**Background**

Garages, farm-machinery dealers and repair shops press bearings and bushes in and out and straighten bent shafts. Hired presses cost them days, and small bench presses stall on truck and tractor parts. They need a floor-standing air/hydraulic shop press that one person can set and work. Compressed air is at hand in these shops but sometimes fails.

**Goals**

- Pressing force at least 650 kN, stroke at least 200 mm.
- Gap from ram to bed adjustable up to at least 750 mm, by one person. The bed is moved without work on it.
- Room for work 650 mm wide, and an opening of at least 180 mm in the bed for parts pushed through.
- The force can be moved sideways over at least 250 mm while the work lies still.
- Both hands free when pressing by air. Without air, full force by hand with no more than 400 N.
- The ram returns unaided, and the operator can read the force.

**Constraints**

- 500 a year. Manufacturing cost at most €2,400.
- Mass at most 500 kg, so that a common workshop crane can place it.
- Height at most 2.1 m. Feet within 1300 x 900 mm, bolted to concrete with M12 anchors. Levers and loose controls may stand out.
- Air supply 6 to 8.5 bar, 1/4 inch quick coupling.
- Unheated, dusty, oily shops. About 20 pressings a day, few at full force.
- Hydraulics to ISO 4413.
- The maker builds workshop equipment. It has CNC turning and milling, sawing, drilling, thermal cutting, a press brake, tube bending, welding, painting and a hydraulic test bench. Castings, forgings, mouldings, springs, heat treatment, grinding, plating and fluid-power parts come from suppliers.

# The design

## What the press must carry

**1. The worst load stands off centre.** A 125 mm bore at 600 bar gives 12,272 mm² x 60 MPa = 736 kN, 13 % over the brief. The ram travels 160 mm to either side, and the post centres are 900 mm apart. The nearer pair of posts then takes 0.5 + 160/900 = 68 % of the force.

**2. Two posts, not a C-frame.** At the brief's limits a C-frame with a 325 mm throat bends under 650 x 0.325 = 211 kNm. A beam on two posts 750 mm apart bends under 650 x 0.75 / 4 = 122 kNm, which two plates share.

**3. 600 bar, not 250.** At 250 bar, 650 kN needs a 182 mm bore and 5.2 litres for 200 mm of stroke. At 600 bar the whole 250 mm stroke takes 3.1 litres, and 700 bar hoses and fittings are stock items.

## Frame and bed

**4. Flat plates, used as cut.** The cost limit rules out machining a welded frame. Posts are 100 x 18 mm S355 flats and head plates are 20 mm S355, laser cut. Pins of 32 mm go through 34 mm holes, so small welding errors do no harm. The worst post carries 249 kN on (100 - 34) x 18 mm, or 210 MPa.

**5. Head.** A centred load bends each head plate by 184 kN x 371 mm = 68 kNm. A section of 20 x 295 mm takes this at 236 MPa, before counting the bars welded along it.

**6. Bed on four pins.** Nine holes at 100 mm pitch give eight bed heights, and the stroke covers the steps. The bed's two 20 mm plates are 292 mm deep, with a 25 x 20 mm bar along each edge. A point load at mid-span gives about 200 MPa. The bed hangs on one pair of pins and saddles the next pair. With the ram at its end of travel, a pin takes 125 kN at each side: 155 MPa in shear, and 125 kN x 21 mm = 2.6 kNm or 815 MPa in bending. The pins are therefore 42CrMo4 at 42 HRC. A 28 mm pin would reach 1,220 MPa.

**7. Vee blocks.** The ram can stand over a single block, which then bridges the 205 mm opening with all 736 kN. That gives about 590 MPa at the notch root, so base and upright are 42CrMo4, welded, then quenched and tempered.

**8. One winch, level bed.** Bed and blocks weigh 132 kg, too much to lift by hand. One rope lifts the left end. A second runs from there under two lower pulleys and over the upper right one, so the right end rises equally. The winch rope carries the whole 1.3 kN, and the bought brake winch is rated for 250 kg. Only the pins take pressing load.

## A ram that slides but doesn't press on its wheels

**9. Floating plate.** If the four rollers took the force, each 15 mm journal would see 184 kN, over 1,000 MPa in shear. So the ram hangs from its carriage on four springs, 2 mm below the head. Pressing lifts its 50 mm plate against the head's lower edges. Released, it rolls by hand between stops.

**10. Barrel and ends.** At the thread relief, 147 mm outside and 125 mm inside, the hoop stress is 373 MPa. S355 would yield, so the barrel is 42CrMo4. Cap and gland are screwed to it, which avoids welding this steel. The gland's M150x2 thread engages over 29 mm: 736 kN / (π x 150 x 29) = 54 MPa.

**11. Spring return.** A double-acting ram needs a second sealed chamber and a changeover valve. A tension spring inside the hollow 90 mm rod needs neither. It stretches 93 mm at the top: 7.6 N/mm x 93 = 700 N, against about 180 N of weight and an estimated 400 N of seal drag. A poppet in the piston vents the oil 2 mm before full stroke, so the gland needn't stop the ram's full force.

## Pumping with a foot or a hand

**12. Air first.** A bought air motor with its own oil plunger, worked by a hooded foot valve, leaves both hands free. At a 6 bar supply the usual motor, 700 bar from 8.6, would reach only 700 x 6 / 8.6 = 490 bar, or 600 kN. So this one is a slower 100 : 1 motor, with a preset 6 bar regulator at the foot valve's inlet. An 80 mm air piston on an 8 mm plunger gives that ratio and fits the 100 mm body.

**13. Two-stage hand pump.** A 10 mm plunger alone moves the ram 0.11 mm a stroke. A 32 mm stage on the same plunger gives 1.1 mm and unloads at 11 bar. At 600 bar the plunger needs 4.7 + 0.8 = 5.5 kN. With arms of 30.6 and 565 mm that is 300 N at the grip. A 12 mm plunger would need about 410 N.

**14. One valve block.** Both pumps feed one gallery. Release valve, relief valve (610 bar) and hose ports sit in the same S355 block, in straight drillings with plugged ends. The reservoir holds 4.8 litres.

## Making, at 500 a year

- Frame and bed plates: laser cut, jig welded, painted. Large holes are wider than the plate is thick; small ones are drilled.
- Feet: 6 mm S355, laser cut and bent.
- Bottom angles, bars: stock S355 sections, sawn, drilled where needed.
- Ram plate: flame cut, then drilled and tapped; its cut edges fit nothing.
- Barrel: seamless tube, bored in one pass, threaded and honed.
- Rod: hollow bar, turned, ground, hard chromed.
- Gland: C45, with thread, register and seal groove turned in one chucking. Piston: ductile-iron hollow bar.
- Shafts, axles, lifting bars: C45 bar, turned and blackened.
- Pegs and pulleys: free-cutting steel, turned and zinc plated.
- Rope guards: polypropylene mouldings. Like halves need one mould for the upper guards and one for the lower, where the ropes leave at other angles.
- Bought: winch, air motor, air regulator, foot valve, gauge, hoses, ropes, seals, bushes, balls, fasteners. Springs are coiled outside.

## Assembly

1. Weld and paint the frame and the bed.
2. Build the ram upside down on its cap. Pin the spring eye, screw on the slack spring and its nut, then add barrel, rod and gland. Stretch the spring with the anchor bolt, fit the saddle and screw the gland to its plate.
3. Raise the ram into the head, lay in the axles and hang the plate on its springs.
4. Bring the bed in on end, swing it level round the posts and pin it. Bolt on feet and stays.
5. Fit pulleys, guards, shafts, lifting bars, winch and ropes; level the bed with the rigging screw.
6. Build the pump, bolt it to its shelf, connect gauge, hoses and air regulator.
7. Set the vee blocks on the bed. Fill, bleed and proof load.

## Check against the brief

| Target | Verdict |
|---|---|
| 650 kN | The ram gives 736 kN; that posts, pins and welds hold it is to be tested at proof load |
| Stroke 200 mm | Met: 250 mm |
| Gap 750 mm | Met: 856 mm |
| Work 650 mm wide | Met: 737 mm between rope fittings, 800 mm between posts |
| Bed opening 180 mm | Met: 205 mm |
| Sideways 250 mm | 320 mm between stops; that hoses and breather tube follow is to be tested |
| Bed set by one person | Met: 1.3 kN x 50 mm a turn / (2π x 165 mm) = 63 N at the crank, before friction; the winch has a load brake |
| Hands free by air | Met: foot valve; the force at a 6 bar supply is to be tested |
| Hand force 400 N | 300 N plus seal friction, about 330 N; to be tested |
| Unaided return, readable force | Return to be tested; gauge fitted |
| Mass 500 kg | Missed in one lift: about 510 kg dry. The loose vee blocks must be lifted apart: without them the crane carries about 483 kg. The buyer must say whether two lifts will do; if not, 10 kg must come off |
| Height 2.1 m, feet 1300 x 900 mm | Met: 1.90 m, 1140 x 800 mm. Higher up, winch housing and pump span 1328 mm, 28 mm more than the feet may: they must move inwards, unless the buyer lets them stand out |
| M12 anchors | Met: four 14 mm holes |
| Air supply | 1/4 inch plug fitted; up to 8.5 bar is regulated down to 6. The motor then gives 100 x 6 = 600 bar at best. As 650 kN takes 530 bar, regulator and motor may lose 70 bar at a 6 bar supply; to be tested. If they lose more, the motor needs a higher ratio, as pumping by hand would cost the free hands |
| Shop conditions, duty, ISO 4413 | Not shown: cold starts and dust are to be tested, the welds' fatigue life worked out, the circuit checked against ISO 4413 |
| €2,400 | Not costed. Plates used as cut, stock sections and bought drives serve it |

Trade-offs, some still to be tested:

- The mass went into the screwed cap, the gland and the vee blocks.
- A parted rope drops the 132 kg bed. So all four pulleys are alike and bend the rope at 52 / 3.2 = 16 rope diameters, as is usual for regular hoisting; 40 mm ones at the top would give only 12.5. Ropes must still be checked for broken wires at each oil change. The model has no catch for the bed yet; it needs one unless a risk assessment shows otherwise.
- The ropes rise in the middle of the side openings, so a shaft lying in the vees can be only about 740 mm long.
- The posts stand 19 mm inside the head plates' mid-plane. Alone, the worst post would bend under 249 kN x 19 mm = 4.7 kNm, at about 880 MPa. So an end plate, 8 mm thick and 235 mm high, ties each pair at head height; taking all of this, it is stressed to 64 MPa. The right-hand one runs along the posts' inner edges. A tank set between the posts would reach 40 mm past these, so tank and pump stand 55 mm further out, on a shelf that overhangs the posts by 35 mm. The bending that is left in the posts, and how evenly the four pins share, must be measured at proof load. If one pair took all, its pins would see 1,630 MPa, too much for 42 HRC; the hole tolerance that prevents this must be worked out first.

## What still holds up release

The proof load must first show that posts, pins and welds hold, because someone could be hurt. Pressing at a 6 bar supply must show that the motor reaches 530 bar. The cost and the welds' fatigue life must be worked out, and the circuit checked against ISO 4413. The pins' share and the bed's catch must be settled, and the buyer's answers on mass and width are still to come.

design.py (build123d, millimetres) builds the pieces and their assembly, and ends with product, the parts list, where each made piece names the folder of its shop programs. Its other words: bodies: what moves as one, the first standing still; joins: how the copies of a body hold; joints: a tree, each at 0 in the pose drawn; stops: copies that meet at the end of a range; loops: pins that close a linkage; couples: gears, screws, belts and cables; followers: pushed along until they touch; springs: their two ends; cables: drawn only; order: each copy with the way it comes from, and how far; show: about six seconds of the product at work; along: threaded on before the wire is fixed; bends: pressed aside as the other moves; carries: the load of its use; yearly: how many are made in a year; spec: the ratings, loads, sizes and flows of such a product. Part 1 of 3:

FILE: design.py
"""75 t air/hydraulic H-frame shop press with sliding ram and winch-lifted bed."""
from math import cos, hypot, radians, sin, sqrt, tan

from build123d import *


X, Y, Z = Vector(1, 0, 0), Vector(0, 1, 0), Vector(0, 0, 1)
BOTH = (-1, 1)
CORNERS = [(i, j) for i in BOTH for j in BOTH]
UP = (Align.CENTER, Align.CENTER, Align.MIN)
G14, G14_PITCH, G14_CORE = 13.16, 1.337, 11.8  # ISO 228 G1/4: oil and air ports, gauge stud
STUD_COLLAR, STUD_NECK, STUD_RECESS, STUD_END_L = 19, 11.6, 1.2, 12  # ISO 1179-2 stud end G1/4: its collar seats on the port's flat face, round a DIN 3869 ring
G18, G18_PITCH, G18_CORE = 9.73, 0.907, 8.8  # ISO 228 G1/8: breather ports
PLAY, BUSH_PLAY = 0.1, 0.05  # running fits, and those in wrapped bushes (ISO 3547), off the shaft
WASHER10, WASHER12, WASHER20 = 2, 2.5, 3  # no lock washers: nylon-insert nuts, and thread-locking compound in tapped holes
CIRCLIP_PLAY, CORD_GROOVE, BACKUP = 0.4, 4, 1.5  # end play at a circlip; the groove for a 3 mm O-ring; a backup ring

# Frame
SPAN, GAP = 800, 215  # clear between the posts, across and at the side
POST_W, POST_T, POST_H = 100, 18, 1750
POST_X, SIDE_X, FACE_Y = (SPAN + POST_W) / 2, SPAN / 2 + POST_W, GAP / 2 + POST_T
HOLE_D, HOLE_Z, HOLE_PITCH, HOLES = 34, 280, 100, 9
STUD_D, STUD_L, STUD_Z = 30, 25, 230
HEAD_W, HEAD_T, HEAD_Z, HEAD_TOP, CROWN_W = 1020, 20, 1515, 1810, 410
WEB_T, WEB_X, SHELF_T = 8, 300, 10  # head webs, bed webs and pump shelf
RAIL, RAIL_L, RAIL_Z, CROWN_L = 20, 2 * WEB_X - WEB_T, 1610, 400  # the lower rails and the crown bars are the head's flanges
TRAVEL, STOP_T = 160, 12  # the ram's way to either side
STRAP_H, STRAP_T, BOLT_Y, BOLT_HOLE = 60, 6, 45, 13.5
FOOT_STRAP_Z, STAY_STRAP_Z, WINCH_STRAP_Z = STRAP_H / 2, 272, 820
STRAPS = [(-1, FOOT_STRAP_Z), (1, FOOT_STRAP_Z), (-1, 555), (1, 730), (-1, WINCH_STRAP_Z), (-1, 1200), (1, 1200)]
TIE, TIE_T, TIE_L, TIE_Z = 50, 5, 900, 5  # bottom angles
FOOT_L, FOOT_W, FOOT_H, ANCHOR_Y = 800, 70, 60, 320
STAY_W, STAY_Y = 36, 250
STAY_L = hypot(STAY_Y - BOLT_Y, STAY_STRAP_Z - FOOT_STRAP_Z)

# Bed, pins and vee blocks
PIN_D, PIN_FRONT, CLIP_WIRE = 32, 242, 2.5
PIN_BACK, PIN_GROOVE = 188, 28
PIN_Z = HOLE_Z + 7 * HOLE_PITCH - (HOLE_D - PIN_D) / 2  # the upper pins lie in the eighth holes
BED_Z = PIN_Z - (HOLE_D - PIN_D) / 2  # the bed's holes; its own sizes start here
BED_T, BED_UP, BED_DOWN, BED_BELLY, BED_Y = 20, 77, 215, 724, FACE_Y + 2
BED_TOP, BED_FACE = BED_Z + BED_UP, BED_Y + BED_T
BED_SLACK = 3  # the clips of pins and lifting bars stand off the welded bed, whose width varies; shims fill what is left at the bars
CLIP_Y, BED_HIGH = BED_FACE + BED_SLACK + 2, HOLE_PITCH + 10  # studs behind the back posts end the lift just over the last holes that take all four pins
OPENING, BAR_H, BAR_L, BED_WEB_H, BED_WEB_Z = 205, 20, 560, 130, -140  # inside the bed
SPOT_X, SPOT_Z, SPOT_PITCH = 338, -4, 84  # small holes in the bed plates
LIFT_X, LIFT_UP, SLEEVE_D, SLEEVE_L, EYE_R, EYE_Y = 374, 10, 34, 18, 19, 4
SPACER_D, SPACER_WALL, SPACER_L = 51, 14, BED_Y - SLEEVE_L / 2 - 0.5  # they guide the bed between the posts
VEE_X, VEE_W, VEE_L, VEE_BASE, VEE_T, VEE_H, NOTCH_W, NOTCH_H = 132, 120, 290, 40, 25, 95, 96, 30
PEG_D, PEG_L, PEG_X, PEG_Y, PEG_NECK, PEG_GROOVE = 14, 55, 40, 94, 11, 4

# Bed lift
SHAFT_D, SHAFT_HOLE, SHAFT_L, SHAFT_THREAD, ROPE, ROPE_END_L = 22, 23, 314, 33, 3.2, 105
ADJUSTER_L, PULLEY_BUSH, ROPE_SEAT, ROPE_FLARE = 170, 25, 3.5, 20  # the rigging screw that levels the bed; a pulley's bush and groove
UPPER_X, UPPER_Z, UPPER_R, UPPER_EXIT = 464, 1310, 26, 45  # R: the rope's radius; EXIT: where it leaves the guard
LOWER_X, LOWER_Z, LOWER_R, LOWER_EXIT = 453, 60, 26, 88
PULLEY_W, PULLEY_RIM, GUARD_RIM, GUARD_H, GUARD_WALL, GUARD_DRAFT, GUARD_BOSS = 26, 3.5, 12, 15.5, 2, 0.3, 130  # inside the guards
LUG_Y, CRESCENT_SEAT = GUARD_H + 3, 19.8
WINCH_D, WINCH_Z, WINCH_BASE, CRANK_X, CRANK_Y, CRANK_Z, CRANK_R = 170, 942, 850, -665, 40, 900, 165
BRACKET_W, BRACKET_L, WINCH_BOLTS = 90, 130, [(-70, -40), (-70, 40), (-32, 0)]

# Carriage
RAM_X, PLATE_W, PLATE_T, FLOAT = -22, 315, 50, 2  # under load the plate rises by FLOAT to bear on the head
PLATE_Z = HEAD_Z - FLOAT - PLATE_T
AXLE_X, AXLE_SQ, AXLE_L, HANGER_Y, HANGER_L, JOURNAL = 110, 25, 206, 60, 160, 15
ROLLER_D, ROLLER_W, ROLLER_BUSH, GUIDE_L = 36, 15, 17, 2 * (FACE_Y - RAIL - 2)
AXLE_Z, ROLLER_Y, STOP_X = RAIL_Z + ROLLER_D / 2, AXLE_L / 2 + 1, TRAVEL + AXLE_X + (AXLE_SQ + STOP_T) / 2

# Ram
BORE, STROKE, BAR = 125, 250, 600  # 736 kN and 3.1 litres
GLAND_D, GLAND_H, VENT_Z = 235, 70, 14
GLAND_FLOOR, GLAND_PCD, GLAND_SEAT, GLAND_LOCK_Z, GLAND_REGISTER = 32, 195, 13, 55, 3
ROD_BUSH_D, ROD_BUSH_L, WIPER_D, WIPER_H, WIPER_Z = 95, 20, 98, 6, 3  # in the gland's floor
CAP_D, CAP_H, HOOK_DOWN, HOOK_ANGLE = 152, 60, 42, 247
BARREL_D, BARREL_L, BARREL_WAIST, WAIST_L, BARREL_THREAD, BARREL_NOSE = 159, 385, 152, 180, 150, 138
CAP_SPIGOT, CAP_THREAD, CAP_THREAD_L, CAP_SEAL_Z, HOOK_PIN, HOOK_PAST, HOOK_PLAY = 52, 130, 32, 4.5, 10, 43.5, 1.5  # the spring's pin has end play between its hole's floor and the plug
ROD_D, ROD_OUT, NOSE_D, NOSE_H, SADDLE_H = 90, 22, 75, 40, 20
ROD_BORE, ROD_STEP, ROD_THREAD, PISTON_H, NUT_D, NUT_H = 64, 76, 75, 82, 95, 20
NOSE_THREAD, NOSE_NECK, NOSE_SEAL, NOSE_TOP, ANCHOR_SEAT, ANCHOR_L, SPIGOT, SPIGOT_SCREW = 68, 65, 69.8, 62, 31, 140, 25, 10
CUP_D, CUP_H, CUP_BACKUP, PISTON_SEAL_Z, INNER_SEAL_Z = 110, 10, 2, 11, 15  # the piston's U-cup, and where the seal grooves start
POPPET_R, POPPET_SEAT, POPPET_OUT, POPPET_HEAD, POPPET_SCREW = 50, 27, 2, 4, 6  # the overtravel valve in the piston
DRAIN_R, DRAIN_W, DRAIN_H = 52.5, 11, 2  # a ring channel under the piston joins the valve's outlet to the gland's vent, however the piston has turned
COIL_THREAD, COIL_PITCH, COIL_SEAT, EYE_D, EYE_HOLE_Z = 52, 9, 26, 26, 34  # two dead coils at each end of the return spring screw tightly into the vee threads of its nut and its eye, and end 4 mm short of the far face
GLAND_Z, ROD_GROUND, HOOK_Z = PLATE_Z - GLAND_H, ROD_D - PLAY, CAP_SPIGOT + CAP_H - HOOK_DOWN
BARREL_Z, ROD_Z = GLAND_Z + GLAND_FLOOR, GLAND_Z - ROD_OUT
PISTON_Z, CAP_Z, NOSE_Z = BARREL_Z + STROKE, BARREL_Z + BARREL_L - CAP_SPIGOT, ROD_Z - NOSE_H
ROD_L, ROD_SHOULDER, RAM_TOP = CAP_Z + NUT_H - ROD_Z, PISTON_Z - ROD_Z, CAP_Z + CAP_SPIGOT + CAP_H
COIL_Z, EYE_Z = NOSE_Z + NOSE_TOP + COIL_SEAT, CAP_Z + HOOK_Z - EYE_HOLE_Z
GLAND_SCREWS = [(i * GLAND_PCD / sqrt(8), j * GLAND_PCD / sqrt(8)) for i, j in CORNERS]
HOOK_WAY = Vector(cos(radians(HOOK_ANGLE)), sin(radians(HOOK_ANGLE)), 0)

# Pump; its own sizes start at the middle of the valve block, on the level of the galleries
PUMP = Vector(555, 0, 1538)  # far enough out for the tank to clear the right-hand end plate
SHELF_W = PUMP.X - 20 - SPAN / 2  # from the posts' inner edges to just short of the air motor
BLOCK_L, BLOCK_H, FRONT, BACK = 200, 48, -60, 66
TOP = BLOCK_H / 2
SUCTION_Y, PRESSURE_Y = -26, 40  # galleries
RELIEF_X, AIR_X, LOW_X, HIGH_X, RELEASE_X = 0, 27, 42, 57, 74  # valve drillings
STAGES = (AIR_X, LOW_X, HIGH_X)
INLET_SEAT, OUTLET_SEAT, RELEASE_SEAT, RELIEF_SEAT, UNLOAD_SEAT = -15, 29, -10, 0, 13.8
PLUNGER_Y, LARGE_D, PUMP_AF, PUMP_H = -8, 32, 50, 65
SMALL_D, PUMP_FLOOR, PUMP_NOSE, LARGE_SEAL_Z, SMALL_SEAL_Z, STEM_SEAL_Z = 10, 15, 16, 54, -26.5, 5.5
PUMP_NECK, CHANNEL_R, CHANNEL_W, CHANNEL_H = 19.6, 19, 8, 1.5  # the large stage's oil runs in a ring channel under the barrel
SEAT_D, SEAT_L, SEAT_HOLE, SEAT_PRESS, SEAT_LEAD, STRAINER_L = 8, 6, 1.8, 0.03, 8.5, 60  # relief seat and suction strainer
MOTOR_X, MOTOR_Y, MOTOR_D, MOTOR_NECK, MOTOR_L, AIR_IN = 32, 20, 100, 34, 140, 25
TANK_X, TANK_D, TANK_H = -60, 159, 292
TANK_WALL, TANK_FLOOR, TANK_LID, TANK_FOOT, TANK_SEAT = 3.2, 20, 10, 5, 9  # 4.8 litres
MOUNT_BOLTS, TANK_SCREWS = [(-80, -40), (-80, 40), (-35, 0)], [(-35, -45), (-35, 45)]
FILLER, BREATHER = (0, 35), (0, 0)
PIVOT_Z, ARM, SWING, PIVOT_D, PIVOT_T, STOP_R = 122, 30, 32, 10, 25, 26
HALF_SWING, PIN_ARM, DRIVE_SLOT = radians(SWING / 2), ARM + 0.6, 3  # the drive pin slides in a level slot of the plunger, so it pushes along the bore
DRIVE_Z, PLUNGER_Z = PIVOT_Z - PIN_ARM * sin(HALF_SWING), TOP + PUMP_FLOOR + 0.5  # the drive pin swings evenly about the pivot's level
STOP_Y, STOP_Z = STOP_R * cos(HALF_SWING), PIVOT_Z - STOP_R * sin(HALF_SWING)  # the lever's stop pin, behind the pivot
SOCKET_D, SOCKET_WALL, SOCKET_FROM, SOCKET_L, CHEEK_T, CHEEK_H = 30, 3.5, 58, 60, 6, 40
HANDLE_D, HANDLE_WALL, HANDLE_LEAD, HANDLE_R, HANDLE_BEND, HANDLE_LEG, HANDLE_BOLT = 22, 4, 64, 80, 75, 480, 18
GRIP_D, GRIP_L, KNOB_D, KNOB_Y, KNOB_PIN, STEM_LIFT, FORK_T, FORK_Z = 32, 115, 48, -70, 8, 2, 8, 17
GAUGE_X, GAUGE_Z, GAUGE_D, GAUGE_DEPTH, ADAPTOR_H = 331, 1682, 104, 30, 18
ELBOW_H, ELBOW_REACH, HOSE_END_L, AIR_END_L, PUSH_IN_H, PUSH_IN_REACH = 20, 16, 62, 42, 14, 21
PEDAL, HOOD_L, PEDAL_W, PEDAL_HINGE = Vector(694, -380, 0), 208, 78, (0, 160, 40)
VALVE_PORT, VALVE_PORT_Z, HOOD_SCREW_Z = 18, 22, 42
OIL_PORT = ((G14, STUD_END_L + 2, G14_PITCH), (G14_CORE, STUD_END_L + 5))
PUMP_PORT = ((22, 15, 1.5), (20.5, 17.3))  # ISO 6149 M22x1.5, 630 bar
CONE_D, CONE_H, CONE_ANGLE, CONE_EDGE = 23.8, 2.4, 15, 0.2  # ISO 6149-1: the cone that leads the port's O-ring in, and the radius at its mouth
PUMP_PORTS = [(Vector(HIGH_X, PLUNGER_Y, TOP), -Z), (Vector(MOTOR_X, MOTOR_Y, -TOP), Z)]  # mouth and way in, for the pump barrel and the air motor
STEM_CONE_D, STEM_CONE_H = 15, 2  # ISO 3601-2: the lead-in for the release stem's O-ring
CONES = [(*port, CONE_D, CONE_H) for port in PUMP_PORTS] + [(Vector(RELEASE_X, FRONT, 0), Y, STEM_CONE_D, STEM_CONE_H)]
PLUG_PORT = (10, 10, 1)


def sink(ball, seat):
    """How far a ball's centre stands off the rim of a round seat."""
    return sqrt(ball**2 - seat**2) / 2


# Centres of the balls, along their drillings
INLET_BALL, OUTLET_BALL = INLET_SEAT + sink(5, 4), OUTLET_SEAT + sink(8, 6)
RELEASE_BALL, RELIEF_BALL, UNLOAD_BALL = RELEASE_SEAT - sink(8, 6), RELIEF_SEAT - sink(4, SEAT_HOLE), UNLOAD_SEAT - sink(8, 4)
DETENT_BALL = PEG_Y + PEG_D / 2 + sink(6, PEG_GROOVE)
CARRIER_Y, ADJUSTER_Y, PLUG_TIP = RELIEF_BALL - sink(4, 3), FRONT + 15.5, 7  # the relief valve opens at 610 bar
STEM_Y, INLET_COIL = RELEASE_BALL - 4, INLET_BALL + sink(5, 4.4)

# Springs: wire, outside diameter, active coils, free length, fitted length
SPRINGS = {
    # 700 N at the top, 2600 N and 700 MPa at full stroke; SiCr wire, wound without initial tension. Only its active coils are drawn
    "Return spring": (8, 62, 35, 282, EYE_Z - COIL_Z),
    "Poppet spring": (0.7, 6, 16, 52, PISTON_H - 1 - POPPET_SCREW - POPPET_SEAT - POPPET_HEAD),
    "Hanger spring": (3, 20, 6, 48.5, 40),  # four just carry the ram's 950 N, so that its plate floats under the head; the hanger bolts set them
    "Detent spring": (0.8, 6, 12, 37, VEE_L / 2 - 8 - DETENT_BALL - sink(6, 4.4)),
    "Inlet spring": (0.3, 5, 16, 45, OUTLET_BALL - sink(8, 4.4) - INLET_COIL),
    "Outlet spring": (0.5, 8, 9, 30, BACK - PLUG_TIP - OUTLET_BALL - sink(8, 7)),  # light, so that a dry pump drives its air out
    "Unloading spring": (0.8, 8, 9, 36, TOP - PLUG_TIP + UNLOAD_BALL - sink(8, 6.4)),
    "Relief spring": (1.8, 9.5, 10, 35, CARRIER_Y - 3 - ADJUSTER_Y - 10),
}

# Drilled holes: mouth, way in, and steps of (diameter, depth) or (thread, depth, pitch)
FOOT_HOLES = [((0, FOOT_STRAP_Z, y), X, (BOLT_HOLE, STRAP_T)) for y in (-STAY_Y, -BOLT_Y, BOLT_Y, STAY_Y)]
FOOT_HOLES += [((40, 0, s * ANCHOR_Y), Y, (14, STRAP_T)) for s in BOTH]  # M12 floor anchors
BRACKET_HOLES = [((0, WINCH_BASE - WINCH_STRAP_Z, s * BOLT_Y), X, (BOLT_HOLE, STRAP_T)) for s in BOTH]
BRACKET_HOLES += [((-x, 0, y), Y, (11, STRAP_T)) for x, y in WINCH_BOLTS]
BED_HOLES = [((i * SPOT_X, SPOT_Z + j * SPOT_PITCH / 2, BED_T / 2), -Z, (8, BED_T)) for i, j in CORNERS]
VEE_HOLES = [((i * PEG_X, j * PEG_Y, VEE_BASE), -Z, (PEG_D + 0.5, VEE_BASE)) for i, j in CORNERS]
VEE_HOLES += [((i * PEG_X, j * VEE_L / 2, VEE_BASE / 2), -j * Y, (8, 12, 1.25), (6.8, VEE_L / 2 - PEG_Y)) for i, j in CORNERS]
AXLE_HOLES = [((0, AXLE_SQ / 2, s * HANGER_Y), -Y, (13, AXLE_SQ)) for s in BOTH]
GUIDE_HOLES = [((0, AXLE_SQ / 2, s * HANGER_Y), -Y, (12, AXLE_SQ, 1.75), (10.2, AXLE_SQ)) for s in BOTH]
PLATE_HOLES = [((x, y, 0), Z, (12, 18, 1.75), (10.2, 24)) for x, y in GLAND_SCREWS]
PLATE_HOLES += [((-GLAND_D / 2 - PUSH_IN_H, 0, 0), Z, (12, PLATE_T))]  # for the breather tube
GLAND_HOLES = [((x, y, 0), Z, (20, GLAND_SEAT), (BOLT_HOLE, GLAND_H)) for x, y in GLAND_SCREWS]
GLAND_HOLES += [((-GLAND_D / 2, 0, VENT_Z), X, (G18, 9, G18_PITCH), (G18_CORE, 62)), ((-57, 0, GLAND_FLOOR), -Z, (5, GLAND_FLOOR - VENT_Z))]
GLAND_HOLES += [((0, GLAND_D / 2, GLAND_LOCK_Z), -Y, (9, 22), (8, 45, 1.25), (6.8, 45))]  # lock screw
CAP_PIN_HOLE = [((CAP_D / 2, 0, HOOK_Z), -X, (STUD_COLLAR + 1, 6), (G14, 20, G14_PITCH), (G14_CORE, 23), (HOOK_PIN + 0.2, CAP_D / 2 + HOOK_PAST))]
CAP_HOLES = [((0, 0, CAP_SPIGOT + CAP_H), -Z, OIL_PORT[0], (G14_CORE, 30))] + [((0, s * 52, CAP_SPIGOT + CAP_H), -Z, (10, 12)) for s in BOTH]  # inlet, pin spanner
NOSE_HOLES = [((0, NOSE_D / 2, SPIGOT_SCREW), -Y, (8, 26, 1.25), (6.8, 26))] + [((s * 25, 0, 0), Z, (8, 10)) for s in BOTH]  # saddle screw, pin spanner
NUT_HOLES = [((s * NUT_D / 2, 0, NUT_H / 2), -s * X, (6, 5)) for s in BOTH] + [((0, NUT_D / 2, NUT_H / 2), -Y, (8, 12, 1.25), (6.8, 12))]  # hook spanner, lock screw
PISTON_HOLES = [((POPPET_R, 0, PISTON_H), -Z, (8, 10, 1.25), (6.8, PISTON_H - POPPET_SEAT)), ((POPPET_R, 0, 0), Z, (5, POPPET_SEAT + 1))]
EYE_HOLES = [((EYE_D / 2, 0, EYE_HOLE_Z), -X, (HOOK_PIN + 0.2, EYE_D))]
SPRING_NUT_HOLES = [((0, 0, 0), Z, (10, COIL_SEAT, 1.5), (8.5, COIL_SEAT))]

BLOCK_HOLES = [  # the oil's ways
    *[((BLOCK_L / 2, y, 0), -X, PLUG_PORT, (9, BLOCK_L / 2)) for y in (SUCTION_Y, PRESSURE_Y)],  # galleries
    *[((x, BACK, 0), -Y, PLUG_PORT, (9, BACK - OUTLET_SEAT), (6, BACK - INLET_SEAT)) for x in STAGES],  # outlet and inlet balls
    *[((x, FRONT, 0), Y, (8, 11, 1), (7, SUCTION_Y - FRONT), (4, INLET_SEAT - FRONT + 1)) for x in STAGES],  # inlet seats
    ((RELEASE_X, FRONT, 0), Y, (14, 16), (12, 29, 1.5), (10.5, 32), (10, RELEASE_SEAT - FRONT)),  # release valve
    ((RELEASE_X, BACK, 0), -Y, *OIL_PORT, (6, BACK - RELEASE_SEAT + 1)),  # ram hose
    ((RELIEF_X, FRONT, 0), Y, (16, 13, 1.5), (14.5, 16), (12, 42, 1.75), (10.2, RELIEF_SEAT - FRONT - 2), (5, RELIEF_SEAT - FRONT + 0.5)),  # relief valve
    ((RELIEF_X, BACK, 0), -Y, *OIL_PORT, (SEAT_LEAD, BACK - RELIEF_SEAT - SEAT_L), (SEAT_D, BACK - RELIEF_SEAT)),  # gauge hose; the relief seat slides in freely and is pressed only its own length
    ((RELIEF_X, SUCTION_Y, TOP), -Z, (18, 1.6), (G18, 12, G18_PITCH), (G18_CORE, TOP)),  # tank port
    (*PUMP_PORTS[0], *PUMP_PORT, (4, TOP)),  # pump barrel
    ((LOW_X, 0, TOP), -Z, (4, TOP)), ((HIGH_X, SUCTION_Y, TOP), -Z, (4, TOP - UNLOAD_SEAT + 1)),  # large plunger's ports
    ((HIGH_X, SUCTION_Y, -TOP), Z, PLUG_PORT, (9, TOP + UNLOAD_SEAT)),  # its unloading valve
    (*PUMP_PORTS[1], *PUMP_PORT), ((AIR_X, MOTOR_Y, -TOP), Z, (4, TOP)),  # air motor
    *[((x, y, -TOP), Z, (10, 19, 1.5), (8.5, 24)) for x, y in MOUNT_BOLTS],
    *[((x, y, -TOP), Z, (15, TANK_SEAT), (9, BLOCK_H)) for x, y in TANK_SCREWS],
    ((RELEASE_X, FRONT, FORK_Z), Y, (6, 11, 1), (5, 14)),
]
FLOOR_HOLES = [((x - TANK_X, y, 0), Z, (8, 13, 1.25), (6.8, 15.5)) for x, y in TANK_SCREWS] + [((RELIEF_X - TANK_X, SUCTION_Y, 0), Z, (13, TANK_FLOOR))]
LID_HOLES = [((*FILLER, TANK_LID), -Z, (16, TANK_LID, 1.5), (14.5, TANK_LID)), ((*BREATHER, TANK_LID), -Z, (G18, TANK_LID, G18_PITCH), (G18_CORE, TANK_LID))]
PUMP_BARREL_HOLES = [((s * 17.5, 0, 0), Z, (3.5, PUMP_FLOOR + 0.5)) for s in BOTH]
PIVOT_HOLES = [((y, z - TOP, PIVOT_T / 2), -Z, (PIVOT_D, PIVOT_T)) for y, z in ((0, PIVOT_Z), (STOP_Y, STOP_Z))]

SOCKET_HOLES = [((0, SOCKET_D / 2, HANDLE_BOLT), -Y, (6.6, SOCKET_D))]
HANDLE_HOLES = [((SOCKET_FROM + HANDLE_BOLT, HANDLE_D / 2, 0), -Y, (6.6, HANDLE_D))]
FORK_HOLES = [((0, FORK_Z, FORK_T), -Z, (6.6, FORK_T))]
STEM_HOLES = [((-5, 0, STEM_Y - KNOB_Y + KNOB_PIN), X, (3, 10))]


# Features that many pieces share
def aim(point, way=Z, x=None):
    """A place whose z axis points that way."""
    return Plane(point, x_dir=x or (Y if abs(Vector(way).X) > 0.99 else X if abs(Vector(way).X) < 0.01 else Z), z_dir=way).location


def turn(*corners, mode=Mode.ADD):
    """Revolves a half section, given as (diameter, z), about z."""
    with BuildSketch(Plane.XZ) as half:
        Polygon(*[(d / 2, z) for d, z in corners], align=None)
    revolve(half.sketch, Axis.Z, mode=mode)


def groove(inner, outer, z, width):
    turn((inner, z), (outer, z), (outer, z + width), (inner, z + width), mode=Mode.SUBTRACT)


def round_bar(d, start, end, edge=0.5):
    turn((0, start), (d - 2 * edge, start), (d, start + edge), (d, end - edge), (d - 2 * edge, end), (0, end))


def hexagon(flats, start, end, mode=Mode.ADD):
    with BuildSketch(Plane.XY.offset(start)) as outline:
        RegularPolygon(flats / 2, 6, major_radius=False)
    extrude(outline.sketch, end - start, mode=mode)


def drill(holes):
    for mouth, way, *steps in holes:
        with Locations(aim(mouth, way)):
            for d, depth, *_ in steps:
                Cylinder(d / 2, depth, align=UP, mode=Mode.SUBTRACT)


def circlip_grooves(d, width, inside):
    for z in (-inside - width, inside):
        groove(d, 2 * d, z, width)


def make_flat(length, width, thickness, holes=(), d=BOLT_HOLE):
    with BuildPart() as flat:
        Box(length, width, thickness)
        with Locations(*holes or [(0, 0)]):
            if holes:
                Hole(d / 2)
    return flat.part


def make_tube(d, wall, length, holes=()):
    with BuildPart() as tube:
        Cylinder(d / 2, length, align=UP)
        Hole(d / 2 - wall)
        drill(holes)
    return tube.part


def make_angle(w, h, wall, length, holes=(), mitred=False):
    with BuildPart() as angle:
        with BuildSketch():
            Polygon((0, 0), (w, 0), (w, wall), (wall, wall), (wall, h), (0, h), align=None)
        extrude(amount=length / 2, both=True)
        for s in BOTH if mitred else ():
            split(bisect_by=Plane((0, 0, s * length / 2), z_dir=(0, -1, -s)))
        drill(holes)
    return angle.part


# Frame
def make_post():
    with BuildPart() as post:
        with BuildSketch():
            Rectangle(POST_W, POST_H, align=(Align.CENTER, Align.MIN))
            with Locations(*[(0, HOLE_Z + k * HOLE_PITCH) for k in range(HOLES)]):
                Circle(HOLE_D / 2, mode=Mode.SUBTRACT)
            with Locations((UPPER_X - POST_X, UPPER_Z)):
                Circle(SHAFT_HOLE / 2, mode=Mode.SUBTRACT)
        extrude(amount=POST_T / 2, both=True)
    return post.part


def make_head_plate():
    half = [(HEAD_W / 2, 0), (HEAD_W / 2, POST_H - HEAD_Z), (CROWN_W / 2, HEAD_TOP - HEAD_Z)]
    with BuildPart() as plate:
        with BuildSketch() as outline:
            Polygon(*half, *[(-x, y) for x, y in half[::-1]], align=None)
            fillet(outline.vertices(), 3)
            with Locations((GAUGE_X, GAUGE_Z - HEAD_Z)):
                Circle(21 / 2, mode=Mode.SUBTRACT)
        extrude(amount=HEAD_T / 2, both=True)
    return plate.part


def make_end_plate():
    return make_flat(GAP, POST_H - HEAD_Z, WEB_T)


def make_head_web():
    return make_flat(2 * FACE_Y, POST_H - HEAD_Z, WEB_T)


def make_pump_shelf():
    with BuildPart() as shelf:
        Box(SHELF_W, GAP, SHELF_T)
        for places, d in ((MOUNT_BOLTS, 11), (TANK_SCREWS, 15)):  # the tank comes off with the pump in place
            with Locations(*[(PUMP.X + x - (SPAN + SHELF_W) / 2, y) for x, y in places]):
                Hole(d / 2)
    return shelf.part


def make_rail():
    return make_flat(RAIL, RAIL, RAIL_L)


def make_crown_bar():
    return make_flat(RAIL, RAIL, CROWN_L)


def make_carriage_stop():
    return make_flat(RAIL, RAIL, STOP_T)


def make_strap():
    return make_flat(GAP, STRAP_H, STRAP_T, [(s * BOLT_Y, 0) for s in BOTH])


def make_stay_strap():
    return make_flat(2 * FACE_Y - 10, STRAP_H, STRAP_T, [(s * BOLT_Y, 0) for s in BOTH])


def make_bottom_angle():
    return make_angle(TIE, TIE, TIE_T, TIE_L)


def make_stop_stud():
    with BuildPart() as stud:
        Cylinder(STUD_D / 2, STUD_L, align=UP)
    return stud.part


def make_pulley_lug():
    reach = SIDE_X - STRAP_T - LOWER_X
    with BuildPart() as lug:
        with BuildSketch():
            with BuildLine():
                Polyline((0, 20), (reach, -5), (reach, 5 - LOWER_Z), (0, -20))
                ThreePointArc((0, -20), (-20, 0), (0, 20))
            make_face()
            Circle(SHAFT_HOLE / 2, mode=Mode.SUBTRACT)
        extrude(amount=STRAP_T / 2, both=True)
    return lug.part


def make_foot():
    return make_angle(FOOT_W, FOOT_H, STRAP_T, FOOT_L, FOOT_HOLES, mitred=True)


def make_stay():
    with BuildPart() as stay:
        with BuildSketch():
            SlotCenterToCenter(STAY_L, STAY_W)
            with GridLocations(STAY_L, 1, 2, 1):
                Circle(BOLT_HOLE / 2, mode=Mode.SUBTRACT)
        extrude(amount=STRAP_T / 2, both=True)
    return stay.part


# Bed
def make_bed_plate():
    r, low, slope = HOLE_D / 2, -HOLE_PITCH, radians(30)
    with BuildPart() as plate:
        with BuildSketch() as half:
            with BuildLine():
                flank = (POST_X - r * cos(slope), low + r * sin(slope))
                Polyline(flank, (BED_BELLY / 2, -BED_DOWN), (0, -BED_DOWN), (0, BED_UP), (SIDE_X, BED_UP), (SIDE_X, low), (POST_X + r, low))
                ThreePointArc((POST_X + r, low), (POST_X, low + r), flank)  # saddles the lower pin
            make_face()
            fillet([v for v in half.vertices() if v.X > SIDE_X - 1 or v.X > 1 and v.Y < 1 - BED_DOWN], 3)
            with Locations((POST_X, 0)):
                Circle(r, mode=Mode.SUBTRACT)
            with Locations((LIFT_X, LIFT_UP)):
                Circle(SHAFT_HOLE / 2, mode=Mode.SUBTRACT)
            mirror(about=Plane.YZ)
        extrude(amount=BED_T / 2, both=True)
        drill(BED_HOLES)
    return plate.part


def make_bed_web():
    return make_flat(2 * BED_Y, BED_WEB_H, WEB_T)


def make_bed_bar():
    return make_flat(BED_Y - OPENING / 2, BAR_H, BAR_L)


def make_bed_pin():
    with BuildPart() as pin:
        turn((0, -PIN_FRONT), (PIN_D - 4, -PIN_FRONT), (PIN_D, 2 - PIN_FRONT), (PIN_D, PIN_BACK - 25), (PIN_D - 14, PIN_BACK), (0, PIN_BACK))
        circlip_grooves(PIN_GROOVE, 3, CLIP_Y - 1.5)
    return pin.part


# One leg of the hairpin clip from its tip to its back: straights, and bends of (radius, angle)
CLIP_HEADING = Vector(cos(radians(140)), sin(radians(140)))
CLIP_LEG = [14, (5, -80), ((PIN_GROOVE + CLIP_WIRE) / 2, 60), (5, -70), 16, (5, 130)]


def clip_leg():
    """The leg as a line, with its middle arc round the pin."""
    with BuildLine() as leg:
        place, heading = Vector(), CLIP_HEADING
        for step in CLIP_LEG:
            edge = JernArc(place, heading, *step) if isinstance(step, tuple) else Line(place, place + heading * step)
            place, heading = edge @ 1, edge % 1
    return leg.wire().moved(Location(-leg.edges().filter_by(GeomType.CIRCLE).sort_by(SortBy.RADIUS)[-1].arc_center))


def make_pin_clip():
    leg = clip_leg()
    back = leg.vertices().sort_by(Axis.Y)[-1]
    with BuildPart() as clip:
        with BuildLine() as path:
            add(leg)
            Line((back.X, back.Y), (0, back.Y))
        with BuildSketch(Plane((0, back.Y, 0), z_dir=X)):
            Circle(CLIP_WIRE / 2)
        sweep(path=path.wire())
        mirror(about=Plane.YZ)
    return clip.part


def make_lifting_bar():
    with BuildPart() as bar:
        round_bar(SHAFT_D, -BED_FACE - BED_SLACK - 4, BED_FACE + BED_SLACK + 4)
        circlip_grooves(21, 1.3, BED_FACE + BED_SLACK + CIRCLIP_PLAY)
    return bar.part


def make_spacer_tube():
    return make_tube(SPACER_D, SPACER_WALL, SPACER_L)


def make_rope_sleeve():
    """The ropes' eyes slip over it, and the spacer tubes keep them on."""
    with BuildPart() as sleeve:
        round_bar(SLEEVE_D, -SLEEVE_L / 2, SLEEVE_L / 2, 1)
        Hole(SHAFT_HOLE / 2)
    return sleeve.part


def make_vee_base():
    with BuildPart() as base:
        Box(VEE_W, VEE_L, VEE_BASE, align=UP)
        drill(VEE_HOLES)
    return base.part


def make_vee_upright():
    with BuildPart() as upright:
        with BuildSketch() as outline:
            Polygon((-90, 0), (90, 0), (80, VEE_H), (NOTCH_W / 2, VEE_H), (0, VEE_H - NOTCH_H), (-NOTCH_W / 2, VEE_H), (-80, VEE_H), align=None)
            fillet([v for v in outline.vertices() if v.Y > 1], 10)
        extrude(amount=VEE_T / 2, both=True)
    return upright.part


def make_peg():
    """Two grooves: it is pushed through when the block is turned over."""
    with BuildPart() as peg:
        round_bar(PEG_D, 0, PEG_L, 1)
        for z in (VEE_BASE / 2, PEG_L - VEE_BASE / 2):
            groove(PEG_NECK, 2 * PEG_D, z - PEG_GROOVE / 2, PEG_GROOVE)
    return peg.part


# Bed lift
def make_upper_shaft():
    end, d = SHAFT_L / 2, SHAFT_D - BUSH_PLAY
    half = [(0, end), (17, end), (20, end - 1.5), (20, end - SHAFT_THREAD - 5), (d, end - SHAFT_THREAD - 6)]
    with BuildPart() as shaft:
        turn(*half, *[(d, -z) for d, z in half[::-1]])
        circlip_grooves(CRESCENT_SEAT, 1.3, GUARD_H + CIRCLIP_PLAY)  # for crescent rings, which go on from the side, between the posts
    return shaft.part


def make_lower_pin():
    with BuildPart() as pin:
        round_bar(SHAFT_D - BUSH_PLAY, -LUG_Y - STRAP_T - 4, LUG_Y + STRAP_T + 4)
        circlip_grooves(21, 1.3, LUG_Y + STRAP_T + CIRCLIP_PLAY)
    return pin.part


def make_pulley(r):
    apex = r - ROPE / 2 - ROPE_SEAT / 2 * (1 / sin(radians(ROPE_FLARE)) - 1)
    with BuildPart() as pulley:
        round_bar(2 * (r + PULLEY_RIM), -PULLEY_W / 2, PULLEY_W / 2, 1)
        Hole(PULLEY_BUSH / 2)
        with BuildSketch(Plane.XZ) as rope_groove:
            Polygon((apex, 0), *[(apex + 12, s * 12 * tan(radians(ROPE_FLARE))) for s in BOTH], align=None)
            fillet(rope_groove.vertices().sort_by(Axis.X)[0], ROPE_SEAT / 2)
        revolve(axis=Axis.Z, mode=Mode.SUBTRACT)
    return pulley.part


def guard_bosses(r):
    return [(s * (r + GUARD_RIM - 4.5) * sin(radians(GUARD_BOSS)), -(r + GUARD_RIM - 4.5) * cos(radians(GUARD_BOSS))) for s in BOTH]


def make_guard(r, rope_exit):
    """Two like halves close round a pulley, each with one screw."""
    rim = r + GUARD_RIM
    with BuildPart() as guard:
        Cone(rim, rim - GUARD_DRAFT, GUARD_H, align=UP)
        chamfer(guard.edges().group_by(Axis.Z)[-1], 1.5)
        Cone(rim - GUARD_WALL, rim - GUARD_WALL - GUARD_DRAFT, GUARD_H - GUARD_WALL, align=UP, mode=Mode.SUBTRACT)
        chamfer(guard.edges(Select.LAST).group_by(Axis.Z)[-1], 0.6)
        with Locations(*guard_bosses(r)):
            Cone(2.9, 3.1, GUARD_H - GUARD_WALL, align=UP)
        Hole(SHAFT_HOLE / 2)
        for boss, d in zip(guard_bosses(r), (2.1, 3.1)):  # pilot and clearance hole, with draft
            with Locations(boss):
                Cone(d / 2 + 0.15, d / 2, GUARD_H, align=UP, mode=Mode.SUBTRACT)
        with PolarLocations(rim, 2, -90 - rope_exit, 2 * rope_exit, endpoint=True):
            Box(12, 22, 3.5, align=UP, mode=Mode.SUBTRACT)  # the rope's ways in and out
    return guard.part


def make_winch_bracket():
    return make_angle(BRACKET_W, STRAP_H, STRAP_T, BRACKET_L, BRACKET_HOLES)


# Carriage
def make_axle():
    end = ROLLER_Y + ROLLER_W + 4
    with BuildPart() as axle:
        Box(AXLE_SQ, AXLE_SQ, AXLE_L)
        round_bar(JOURNAL - BUSH_PLAY, -end, end)
        circlip_grooves(14.3, 1.1, ROLLER_Y + ROLLER_W + CIRCLIP_PLAY)
        drill(AXLE_HOLES)
    return axle.part


def make_roller():
    with BuildPart() as roller:
        round_bar(ROLLER_D, 0, ROLLER_W, 1)
        Hole(ROLLER_BUSH / 2)
    return roller.part


def make_ram_plate():
    with BuildPart() as plate:
        Box(PLATE_W, 2 * (FACE_Y + HEAD_T), PLATE_T, align=UP)
        fillet(plate.edges().filter_by(Axis.Z), 4)
        Hole(BARREL_D / 2 + 2)
        drill(PLATE_HOLES)
    return plate.part


def make_guide_bar():
    with BuildPart() as bar:
        Box(AXLE_SQ, AXLE_SQ, GUIDE_L)
        drill(GUIDE_HOLES)
    return bar.part


# Ram
def make_gland():
    ledge, bush = GLAND_FLOOR + GLAND_REGISTER, GLAND_FLOOR - ROD_BUSH_L
    with BuildPart() as gland:
        turn((ROD_D + 1.5, 0), (GLAND_D - 6, 0), (GLAND_D, 3), (GLAND_D, GLAND_H - 1), (GLAND_D - 2, GLAND_H), (BARREL_THREAD, GLAND_H),
             (BARREL_THREAD, ledge + 2), (145, ledge + 2), (145, ledge), (BARREL_NOSE, ledge), (BARREL_NOSE, GLAND_FLOOR),  # the O-ring lies on the ledge
             (ROD_BUSH_D + 0.6, GLAND_FLOOR), (ROD_BUSH_D, GLAND_FLOOR - 0.8), (ROD_BUSH_D, bush), (ROD_D + 1.5, bush))
        groove(ROD_D, WIPER_D, WIPER_Z, WIPER_H)
        groove(BORE, BARREL_THREAD + 1, ledge + 2, 4)  # thread relief
        drill(GLAND_HOLES)
    return gland.part

def make_barrel():
    nose, shoulder, relief = BARREL_NOSE - PLAY, GLAND_REGISTER + 2.3, BARREL_L - CAP_THREAD_L - 4
    with BuildPart() as barrel:
        turn((BORE + 4, 0), (nose - 1.4, 0), (nose, 0.7), (nose, shoulder), (BARREL_THREAD - 3, shoulder), (BARREL_THREAD, shoulder + 1.5), (BARREL_THREAD, 45),
             (BARREL_WAIST, 45), (BARREL_WAIST, WAIST_L), (BARREL_D, WAIST_L + 6), (BARREL_D, BARREL_L - 1), (BARREL_D - 2, BARREL_L),
             (CAP_THREAD, BARREL_L), (CAP_THREAD, relief), (BORE + 2.4, relief), (BORE, relief - 4), (BORE, 6))
        groove(BARREL_THREAD - 3, BARREL_D, 40, 5)  # thread reliefs
        groove(BORE, CAP_THREAD + 1, relief, 4)
    return barrel.part


def make_barrel_cap():
    """Screwed in with locking compound; its seal lies below the thread."""
    top, spigot, start = CAP_SPIGOT + CAP_H, BORE - PLAY, CAP_SPIGOT - CAP_THREAD_L
    with BuildPart() as cap:
        turn((NUT_D + 4, 0), (spigot - 2, 0), (spigot, 2), (spigot, start - 2.5), (CAP_THREAD, start), (CAP_THREAD, CAP_SPIGOT), (CAP_D, CAP_SPIGOT),
             (CAP_D, top - 2), (CAP_D - 4, top), (0, top), (0, HOOK_Z + 15), (ROD_BORE + 2, HOOK_Z + 15), (ROD_BORE + 2, NUT_H), (NUT_D + 4, NUT_H))
        groove(BORE - 4.8, CAP_D, CAP_SEAL_Z, CORD_GROOVE + BACKUP)
        groove(CAP_THREAD - 3, CAP_D + 1, CAP_SPIGOT - 4, 4)  # thread relief
        drill(CAP_PIN_HOLE + CAP_HOLES)
    return cap.part


def make_rod():
    d, step, neck = ROD_GROUND, ROD_STEP - PLAY, ROD_SHOULDER + PISTON_H - 2
    with BuildPart() as rod:
        turn((NOSE_SEAL + 1, 0), (d - 2.4, 0), (d, 3.5), (d, ROD_SHOULDER), (step, ROD_SHOULDER), (step, neck), (ROD_THREAD, neck), (ROD_THREAD, ROD_L - 1.5),
             (ROD_THREAD - 3, ROD_L), (ROD_BORE, ROD_L), (ROD_BORE, 27), (NOSE_THREAD, 27), (NOSE_THREAD, 4.5), (NOSE_SEAL, 4.5), (NOSE_SEAL, 1.2))
        groove(71.2, ROD_D, ROD_SHOULDER + INNER_SEAL_Z, BACKUP + CORD_GROOVE)
        groove(72, ROD_D, neck, 4)  # thread reliefs
        groove(ROD_BORE, NOSE_THREAD + 1, 23, 4)
    return rod.part


def make_piston():
    """Iron: its long land above the seal runs in oil and guides the rod's upper end."""
    with BuildPart() as piston:
        round_bar(BORE - PLAY, 0, PISTON_H, 1.5)
        turn((0, 0), (ROD_STEP + 1.6, 0), (ROD_STEP, 1.5), (ROD_STEP, PISTON_H), (0, PISTON_H), mode=Mode.SUBTRACT)
        groove(CUP_D, BORE, PISTON_SEAL_Z, CUP_BACKUP + CUP_H + 1)
        groove(2 * DRAIN_R - DRAIN_W, 2 * DRAIN_R + DRAIN_W, 0, DRAIN_H)
        drill(PISTON_HOLES)
    return piston.part

def make_poppet():
    """At the end of the stroke the gland lifts it, and the oil runs back through the breather tube; the origin is on its seat."""
    tip = -POPPET_SEAT - POPPET_OUT
    with BuildPart() as poppet:
        turn((0, tip), (3.4, tip), (4, tip + 0.3), (4, -0.5), (6.2, 0.6), (6.2, POPPET_HEAD), (0, POPPET_HEAD))
    return poppet.part


def make_piston_nut():
    with BuildPart() as nut:
        round_bar(NUT_D, 0, NUT_H, 1.5)
        Hole(ROD_THREAD / 2)
        drill(NUT_HOLES)
    return nut.part


def make_rod_nose():
    """Its O-ring lies on the neck, outside the thread, and the shoulder shuts it in."""
    d = ROD_GROUND
    with BuildPart() as nose:
        turn((SPIGOT, 0), (NOSE_D - 2, 0), (NOSE_D, 1), (NOSE_D, NOSE_H - 12), (d, NOSE_H - 5), (d, NOSE_H), (NOSE_THREAD, NOSE_H), (NOSE_THREAD, NOSE_TOP - 1.5),
             (NOSE_THREAD - 3, NOSE_TOP), (10.5, NOSE_TOP), (10.5, ANCHOR_SEAT), (SPIGOT, ANCHOR_SEAT))
        groove(NOSE_NECK, ROD_D, NOSE_H, 5)
        drill(NOSE_HOLES)
    return nose.part


def make_spring_nut():
    """The anchor bolt draws it down on to the nose, and so stretches the spring."""
    with BuildPart() as nut:
        round_bar(COIL_THREAD, 0, COIL_SEAT, 1)
        drill(SPRING_NUT_HOLES)
    return nut.part


def make_spring_eye():
    top = EYE_HOLE_Z + 11
    with BuildPart() as eye:
        round_bar(COIL_THREAD, 0, COIL_SEAT, 1)
        round_bar(EYE_D, 1, top, 1)
        drill(EYE_HOLES)
    return eye.part


def make_saddle():
    with BuildPart() as saddle:
        round_bar(NOSE_D, -SADDLE_H, 0, 1)
        round_bar(SPIGOT - PLAY, -1, 20, 1)
        groove(21, SPIGOT, SPIGOT_SCREW - 4.5, 9)  # for the set screw
    return saddle.part


# Pump
def port_cone(d, h):
    """It leads an O-ring in; in an ISO 6149 port a 45 degree lead goes on into the thread."""
    mouth, foot = d / 2, d / 2 - h * tan(radians(CONE_ANGLE))
    with BuildPart(mode=Mode.PRIVATE) as cone:
        with BuildSketch(Plane.XZ) as half:
            Polygon((0, -1), (mouth + 1, -1), (mouth + 1, 0), (mouth, 0), (foot, h), (foot - 1, h + 1), (0, h + 1), align=None)
            fillet(half.vertices().sort_by_distance((mouth, 0))[0], CONE_EDGE)
        revolve(axis=Axis.Z)
    return cone.part


def make_valve_block():
    with BuildPart() as block:
        with Locations((0, (FRONT + BACK) / 2)):
            Box(BLOCK_L, BACK - FRONT, BLOCK_H)
        drill(BLOCK_HOLES)
        for mouth, way, d, h in CONES:
            with Locations(aim(mouth, way)):
                add(port_cone(d, h), mode=Mode.SUBTRACT)
        with BuildSketch(Plane((HIGH_X, PLUNGER_Y, TOP))):
            Circle(CHANNEL_R + CHANNEL_W / 2)
            Circle(CHANNEL_R - CHANNEL_W / 2, mode=Mode.SUBTRACT)
        extrude(amount=-CHANNEL_H, mode=Mode.SUBTRACT)
    return block.part


def make_pivot_post():
    eye = PIVOT_Z - TOP
    with BuildPart() as post:
        with BuildSketch():
            with BuildLine():
                Polyline((-12, eye), (4, eye - 30), (4, 0), (38, 0), (38, eye), (26, eye + 12), (0, eye + 12))
                RadiusArc((-12, eye), (0, eye + 12), 12)
            make_face()
        extrude(amount=PIVOT_T / 2, both=True)
        drill(PIVOT_HOLES)
    return post.part


def make_pump_barrel():
    """Its shoulder is pulled hard on to the block, and takes the lever's side load."""
    with BuildPart() as barrel:
        hexagon(PUMP_AF, 0, 30)
        turn((0, -PUMP_NOSE), (20, -PUMP_NOSE), (20, -13.5), (22, -12.5), (22, 0), (48, 0), (48, PUMP_H - 1), (46, PUMP_H), (0, PUMP_H))
        turn((0, -PUMP_NOSE), (SMALL_D, -PUMP_NOSE), (SMALL_D, PUMP_FLOOR - 1.3), (SMALL_D + 1.5, PUMP_FLOOR), (LARGE_D, PUMP_FLOOR),
             (LARGE_D, PUMP_H - 1), (LARGE_D + 2, PUMP_H), (0, PUMP_H), mode=Mode.SUBTRACT)
        groove(PUMP_NECK, 23, -3, 3)  # thread relief, which carries the O-ring
        groove(SMALL_D, 39, PUMP_FLOOR, 4)  # the large stage's oil holes end here
        groove(SMALL_D, 36.8, LARGE_SEAL_Z, CORD_GROOVE)
        drill(PUMP_BARREL_HOLES)
    return barrel.part


def make_plunger():
    # Both stages in one: the large one unloads at 11 bar, the small one goes on to full pressure
    small, large, top = SMALL_D - PLAY, LARGE_D - PLAY, DRIVE_Z - PLUNGER_Z + 12
    with BuildPart() as plunger:
        turn((0, -29), (small - 1, -29), (small, -28.5), (small, 0), (large - 2, 0), (large, 1), (large, 52), (28, 54), (28, top - 2), (24, top), (0, top))
        groove(6.6, SMALL_D, SMALL_SEAL_Z, 4)
        with BuildSketch(Plane.YZ), Locations((0, DRIVE_Z - PLUNGER_Z)):
            SlotCenterToCenter(DRIVE_SLOT, PIVOT_D + PLAY)
        extrude(amount=LARGE_D, both=True, mode=Mode.SUBTRACT)
    return plunger.part


def make_socket_cheek():
    hole, reach = PIVOT_D + 2 * PLAY, SWING / 2 - 0.3  # the arc's ends meet the stop pin
    with BuildPart() as cheek:
        with BuildSketch():
            with Locations((ARM, 0)):
                SlotCenterToCenter(104, CHEEK_H)
            Circle(hole / 2, mode=Mode.SUBTRACT)
            with PolarLocations(PIN_ARM, 1, -SWING / 2):
                Circle(hole / 2, mode=Mode.SUBTRACT)  # for the drive pin
            with BuildLine(mode=Mode.PRIVATE):
                arc = CenterArc((0, 0), STOP_R, 180 - reach, 2 * reach)
            SlotArc(arc, hole, mode=Mode.SUBTRACT)
        extrude(amount=CHEEK_T / 2, both=True)
    return cheek.part


def make_socket_tube():
    return make_tube(SOCKET_D, SOCKET_WALL, SOCKET_L, SOCKET_HOLES)


def make_lever_pin():
    inside = SOCKET_D / 2 + CHEEK_T + CIRCLIP_PLAY
    with BuildPart() as pin:
        round_bar(PIVOT_D - PLAY, -inside - 3, inside + 3)
        circlip_grooves(9.6, 1.1, inside)
    return pin.part


def handle_path():
    with BuildLine() as path:
        lead = Line((SOCKET_FROM + 2, 0), (SOCKET_FROM + 2 + HANDLE_LEAD, 0))
        bend = JernArc(lead @ 1, X, HANDLE_R, -HANDLE_BEND)
        Line(bend @ 1, bend @ 1 + (bend % 1) * HANDLE_LEG)
    return path.wire()


def make_handle():
    with BuildPart() as handle:
        with BuildSketch(Plane.YZ.offset(SOCKET_FROM + 2)):
            Circle(HANDLE_D / 2)
            Circle(HANDLE_D / 2 - HANDLE_WALL, mode=Mode.SUBTRACT)
        sweep(path=handle_path())
        drill(HANDLE_HOLES)
    return handle.part


def make_release_stem():
    land, end = STEM_Y - FRONT - STEM_LIFT, STEM_Y - KNOB_Y + 24  # the land meets the fork when the valve is open
    with BuildPart() as stem:
        turn((0, 0), (6, 0), (6, land - 23), (10, land - 23), (12, land - 22), (12, land - 8), (14 - PLAY, land - 8), (14 - PLAY, land),
             (10, land), (10, end - 1), (8, end), (0, end))
        groove(9.6, 15, land - 11, 3)  # thread relief
        groove(10.6, 15, land - STEM_SEAL_Z, 2.8)
        drill(STEM_HOLES)
    return stem.part


def make_release_fork():
    with BuildPart() as fork:
        with BuildSketch() as outline:
            with Locations((0, 8.5)):
                Rectangle(22, 31)
            fillet(outline.vertices().group_by(Axis.Y)[-1], 6)
            with Locations((0, -5)):
                SlotCenterToCenter(10, 10.6, rotation=90, mode=Mode.SUBTRACT)
        extrude(amount=FORK_T)
        drill(FORK_HOLES)
    return fork.part


def make_ball_carrier():
    with BuildPart() as carrier:
        turn((3, 0), (9.5, 0), (9.5, 3), (5.5, 3), (5.5, 7.5), (4.5, 8), (0, 8), (0, 2), (3, 2))
    return carrier.part


def make_relief_seat():
    """Pressed in from the pressure side, against a shoulder."""
    with BuildPart() as seat:
        round_bar(SEAT_D + SEAT_PRESS, 0, SEAT_L, 0.6)
        Hole(SEAT_HOLE / 2)
    return seat.part


def make_tank_tube():
    return make_tube(TANK_D, TANK_WALL, TANK_H - TANK_FOOT)


def make_tank_end(thickness, holes):
    with BuildPart() as end:
        Cylinder(TANK_D / 2 - TANK_WALL - 0.2, thickness, align=UP)
        drill(holes)
    return end.part


def make_spring(name):
    wire, outer, _, _, fitted = SPRINGS[name]
    return make_tube(outer, wire, fitted)


# Standard parts
def make_bolt(d, length, flats, head):
    with BuildPart() as bolt:
        hexagon(flats, 0, head)
        turn((0, 0), (1.2 * flats, 0), (1.2 * flats, head - 0.07 * flats), (flats, head), (0, head), mode=Mode.INTERSECT)
        round_bar(d, -length, 1, 0.6)
    return bolt.part


def make_nut(d, flats, height, collar=0):
    with BuildPart() as nut:
        round_bar(1.2 * flats, 0, height, 0.1 * flats)
        hexagon(flats, 0, height, Mode.INTERSECT)
        if collar:
            Cylinder(0.47 * flats, collar, align=UP)
        Hole(d / 2)
    return nut.part


def make_screw(d, length, head_d, head, key):
    """Socket screws and plugs; a set screw has no head."""
    with BuildPart() as screw:
        round_bar(d, -length, head / 2, d / 14)
        if head:
            Cylinder(head_d / 2, head, align=UP)
            chamfer(screw.edges().group_by(Axis.Z)[-1], head / 8)
        hexagon(key, head - 0.8 * key, head, Mode.SUBTRACT)
    return screw.part


def make_lock_screw():
    with BuildPart() as screw:
        round_bar(8, 2, 10, 0.75)
        Cylinder(2, 2, align=UP)  # nylon tip
        hexagon(4, 7, 10, Mode.SUBTRACT)
    return screw.part


def make_hollow_screw():
    with BuildPart() as screw:
        round_bar(8, -POPPET_SCREW, 0, 0.6)
        hexagon(4, -POPPET_SCREW, 0, Mode.SUBTRACT)
    return screw.part


def make_hex_plug(d, length, collar, flats, vent=0):
    with BuildPart() as plug:
        round_bar(d, -length, 1, 0.7)
        Cylinder(collar / 2, 3, align=UP)
        hexagon(flats, 3, 9)
        if vent:
            Hole(vent / 2)
    return plug.part


def make_ring(bore, outside, thickness):
    return make_tube(outside, (outside - bore) / 2, thickness)


def make_backup_ring(bore, outside, thickness):
    with BuildPart() as ring:
        add(make_ring(bore, outside, thickness))
        with Locations(Location((0, 0, thickness / 2), (60, 0, 0))):  # scarf joint
            Box(outside, 0.2, 4 * thickness, align=(Align.MIN, Align.CENTER, Align.CENTER), mode=Mode.SUBTRACT)
    return ring.part


def make_u_cup(bore, outside, h):
    """Its lips point up, and are drawn as moulded: fitting closes them by a sixth."""
    w = outside - bore
    with BuildPart() as cup:
        turn((bore + 0.04 * w, 0), (outside - 0.04 * w, 0), (outside - 0.04 * w, 0.4 * h), (outside + 0.1 * w, 0.8 * h), (outside - 0.06 * w, h), (outside - 0.24 * w, h),
             (bore + w / 2, 0.55 * h), (bore + 0.24 * w, h), (bore + 0.06 * w, h), (bore - 0.1 * w, 0.8 * h), (bore + 0.04 * w, 0.4 * h))
    return cup.part


def make_wiper():
    """The lower lip wipes the rod, the upper one keeps the oil in; both are drawn as moulded."""
    d, h = ROD_D - 1.2, WIPER_H
    with BuildPart() as wiper:
        turn((d, -1.5), (d + 2, -1.5), (ROD_D + 1.4, 0), (WIPER_D, 0), (WIPER_D, h - 0.5), (WIPER_D - 2, h - 0.5), (d + 5, h / 2), (d + 2, h - 0.5), (d, h - 1), (ROD_D + 0.4, h / 4))
    return wiper.part


def make_o_ring(bore, cord):
    with BuildPart() as ring:
        Torus((bore + cord) / 2, cord / 2)
    return ring.part


def make_ball(d):
    with BuildPart() as ball:
        Sphere(d / 2)
    return ball.part
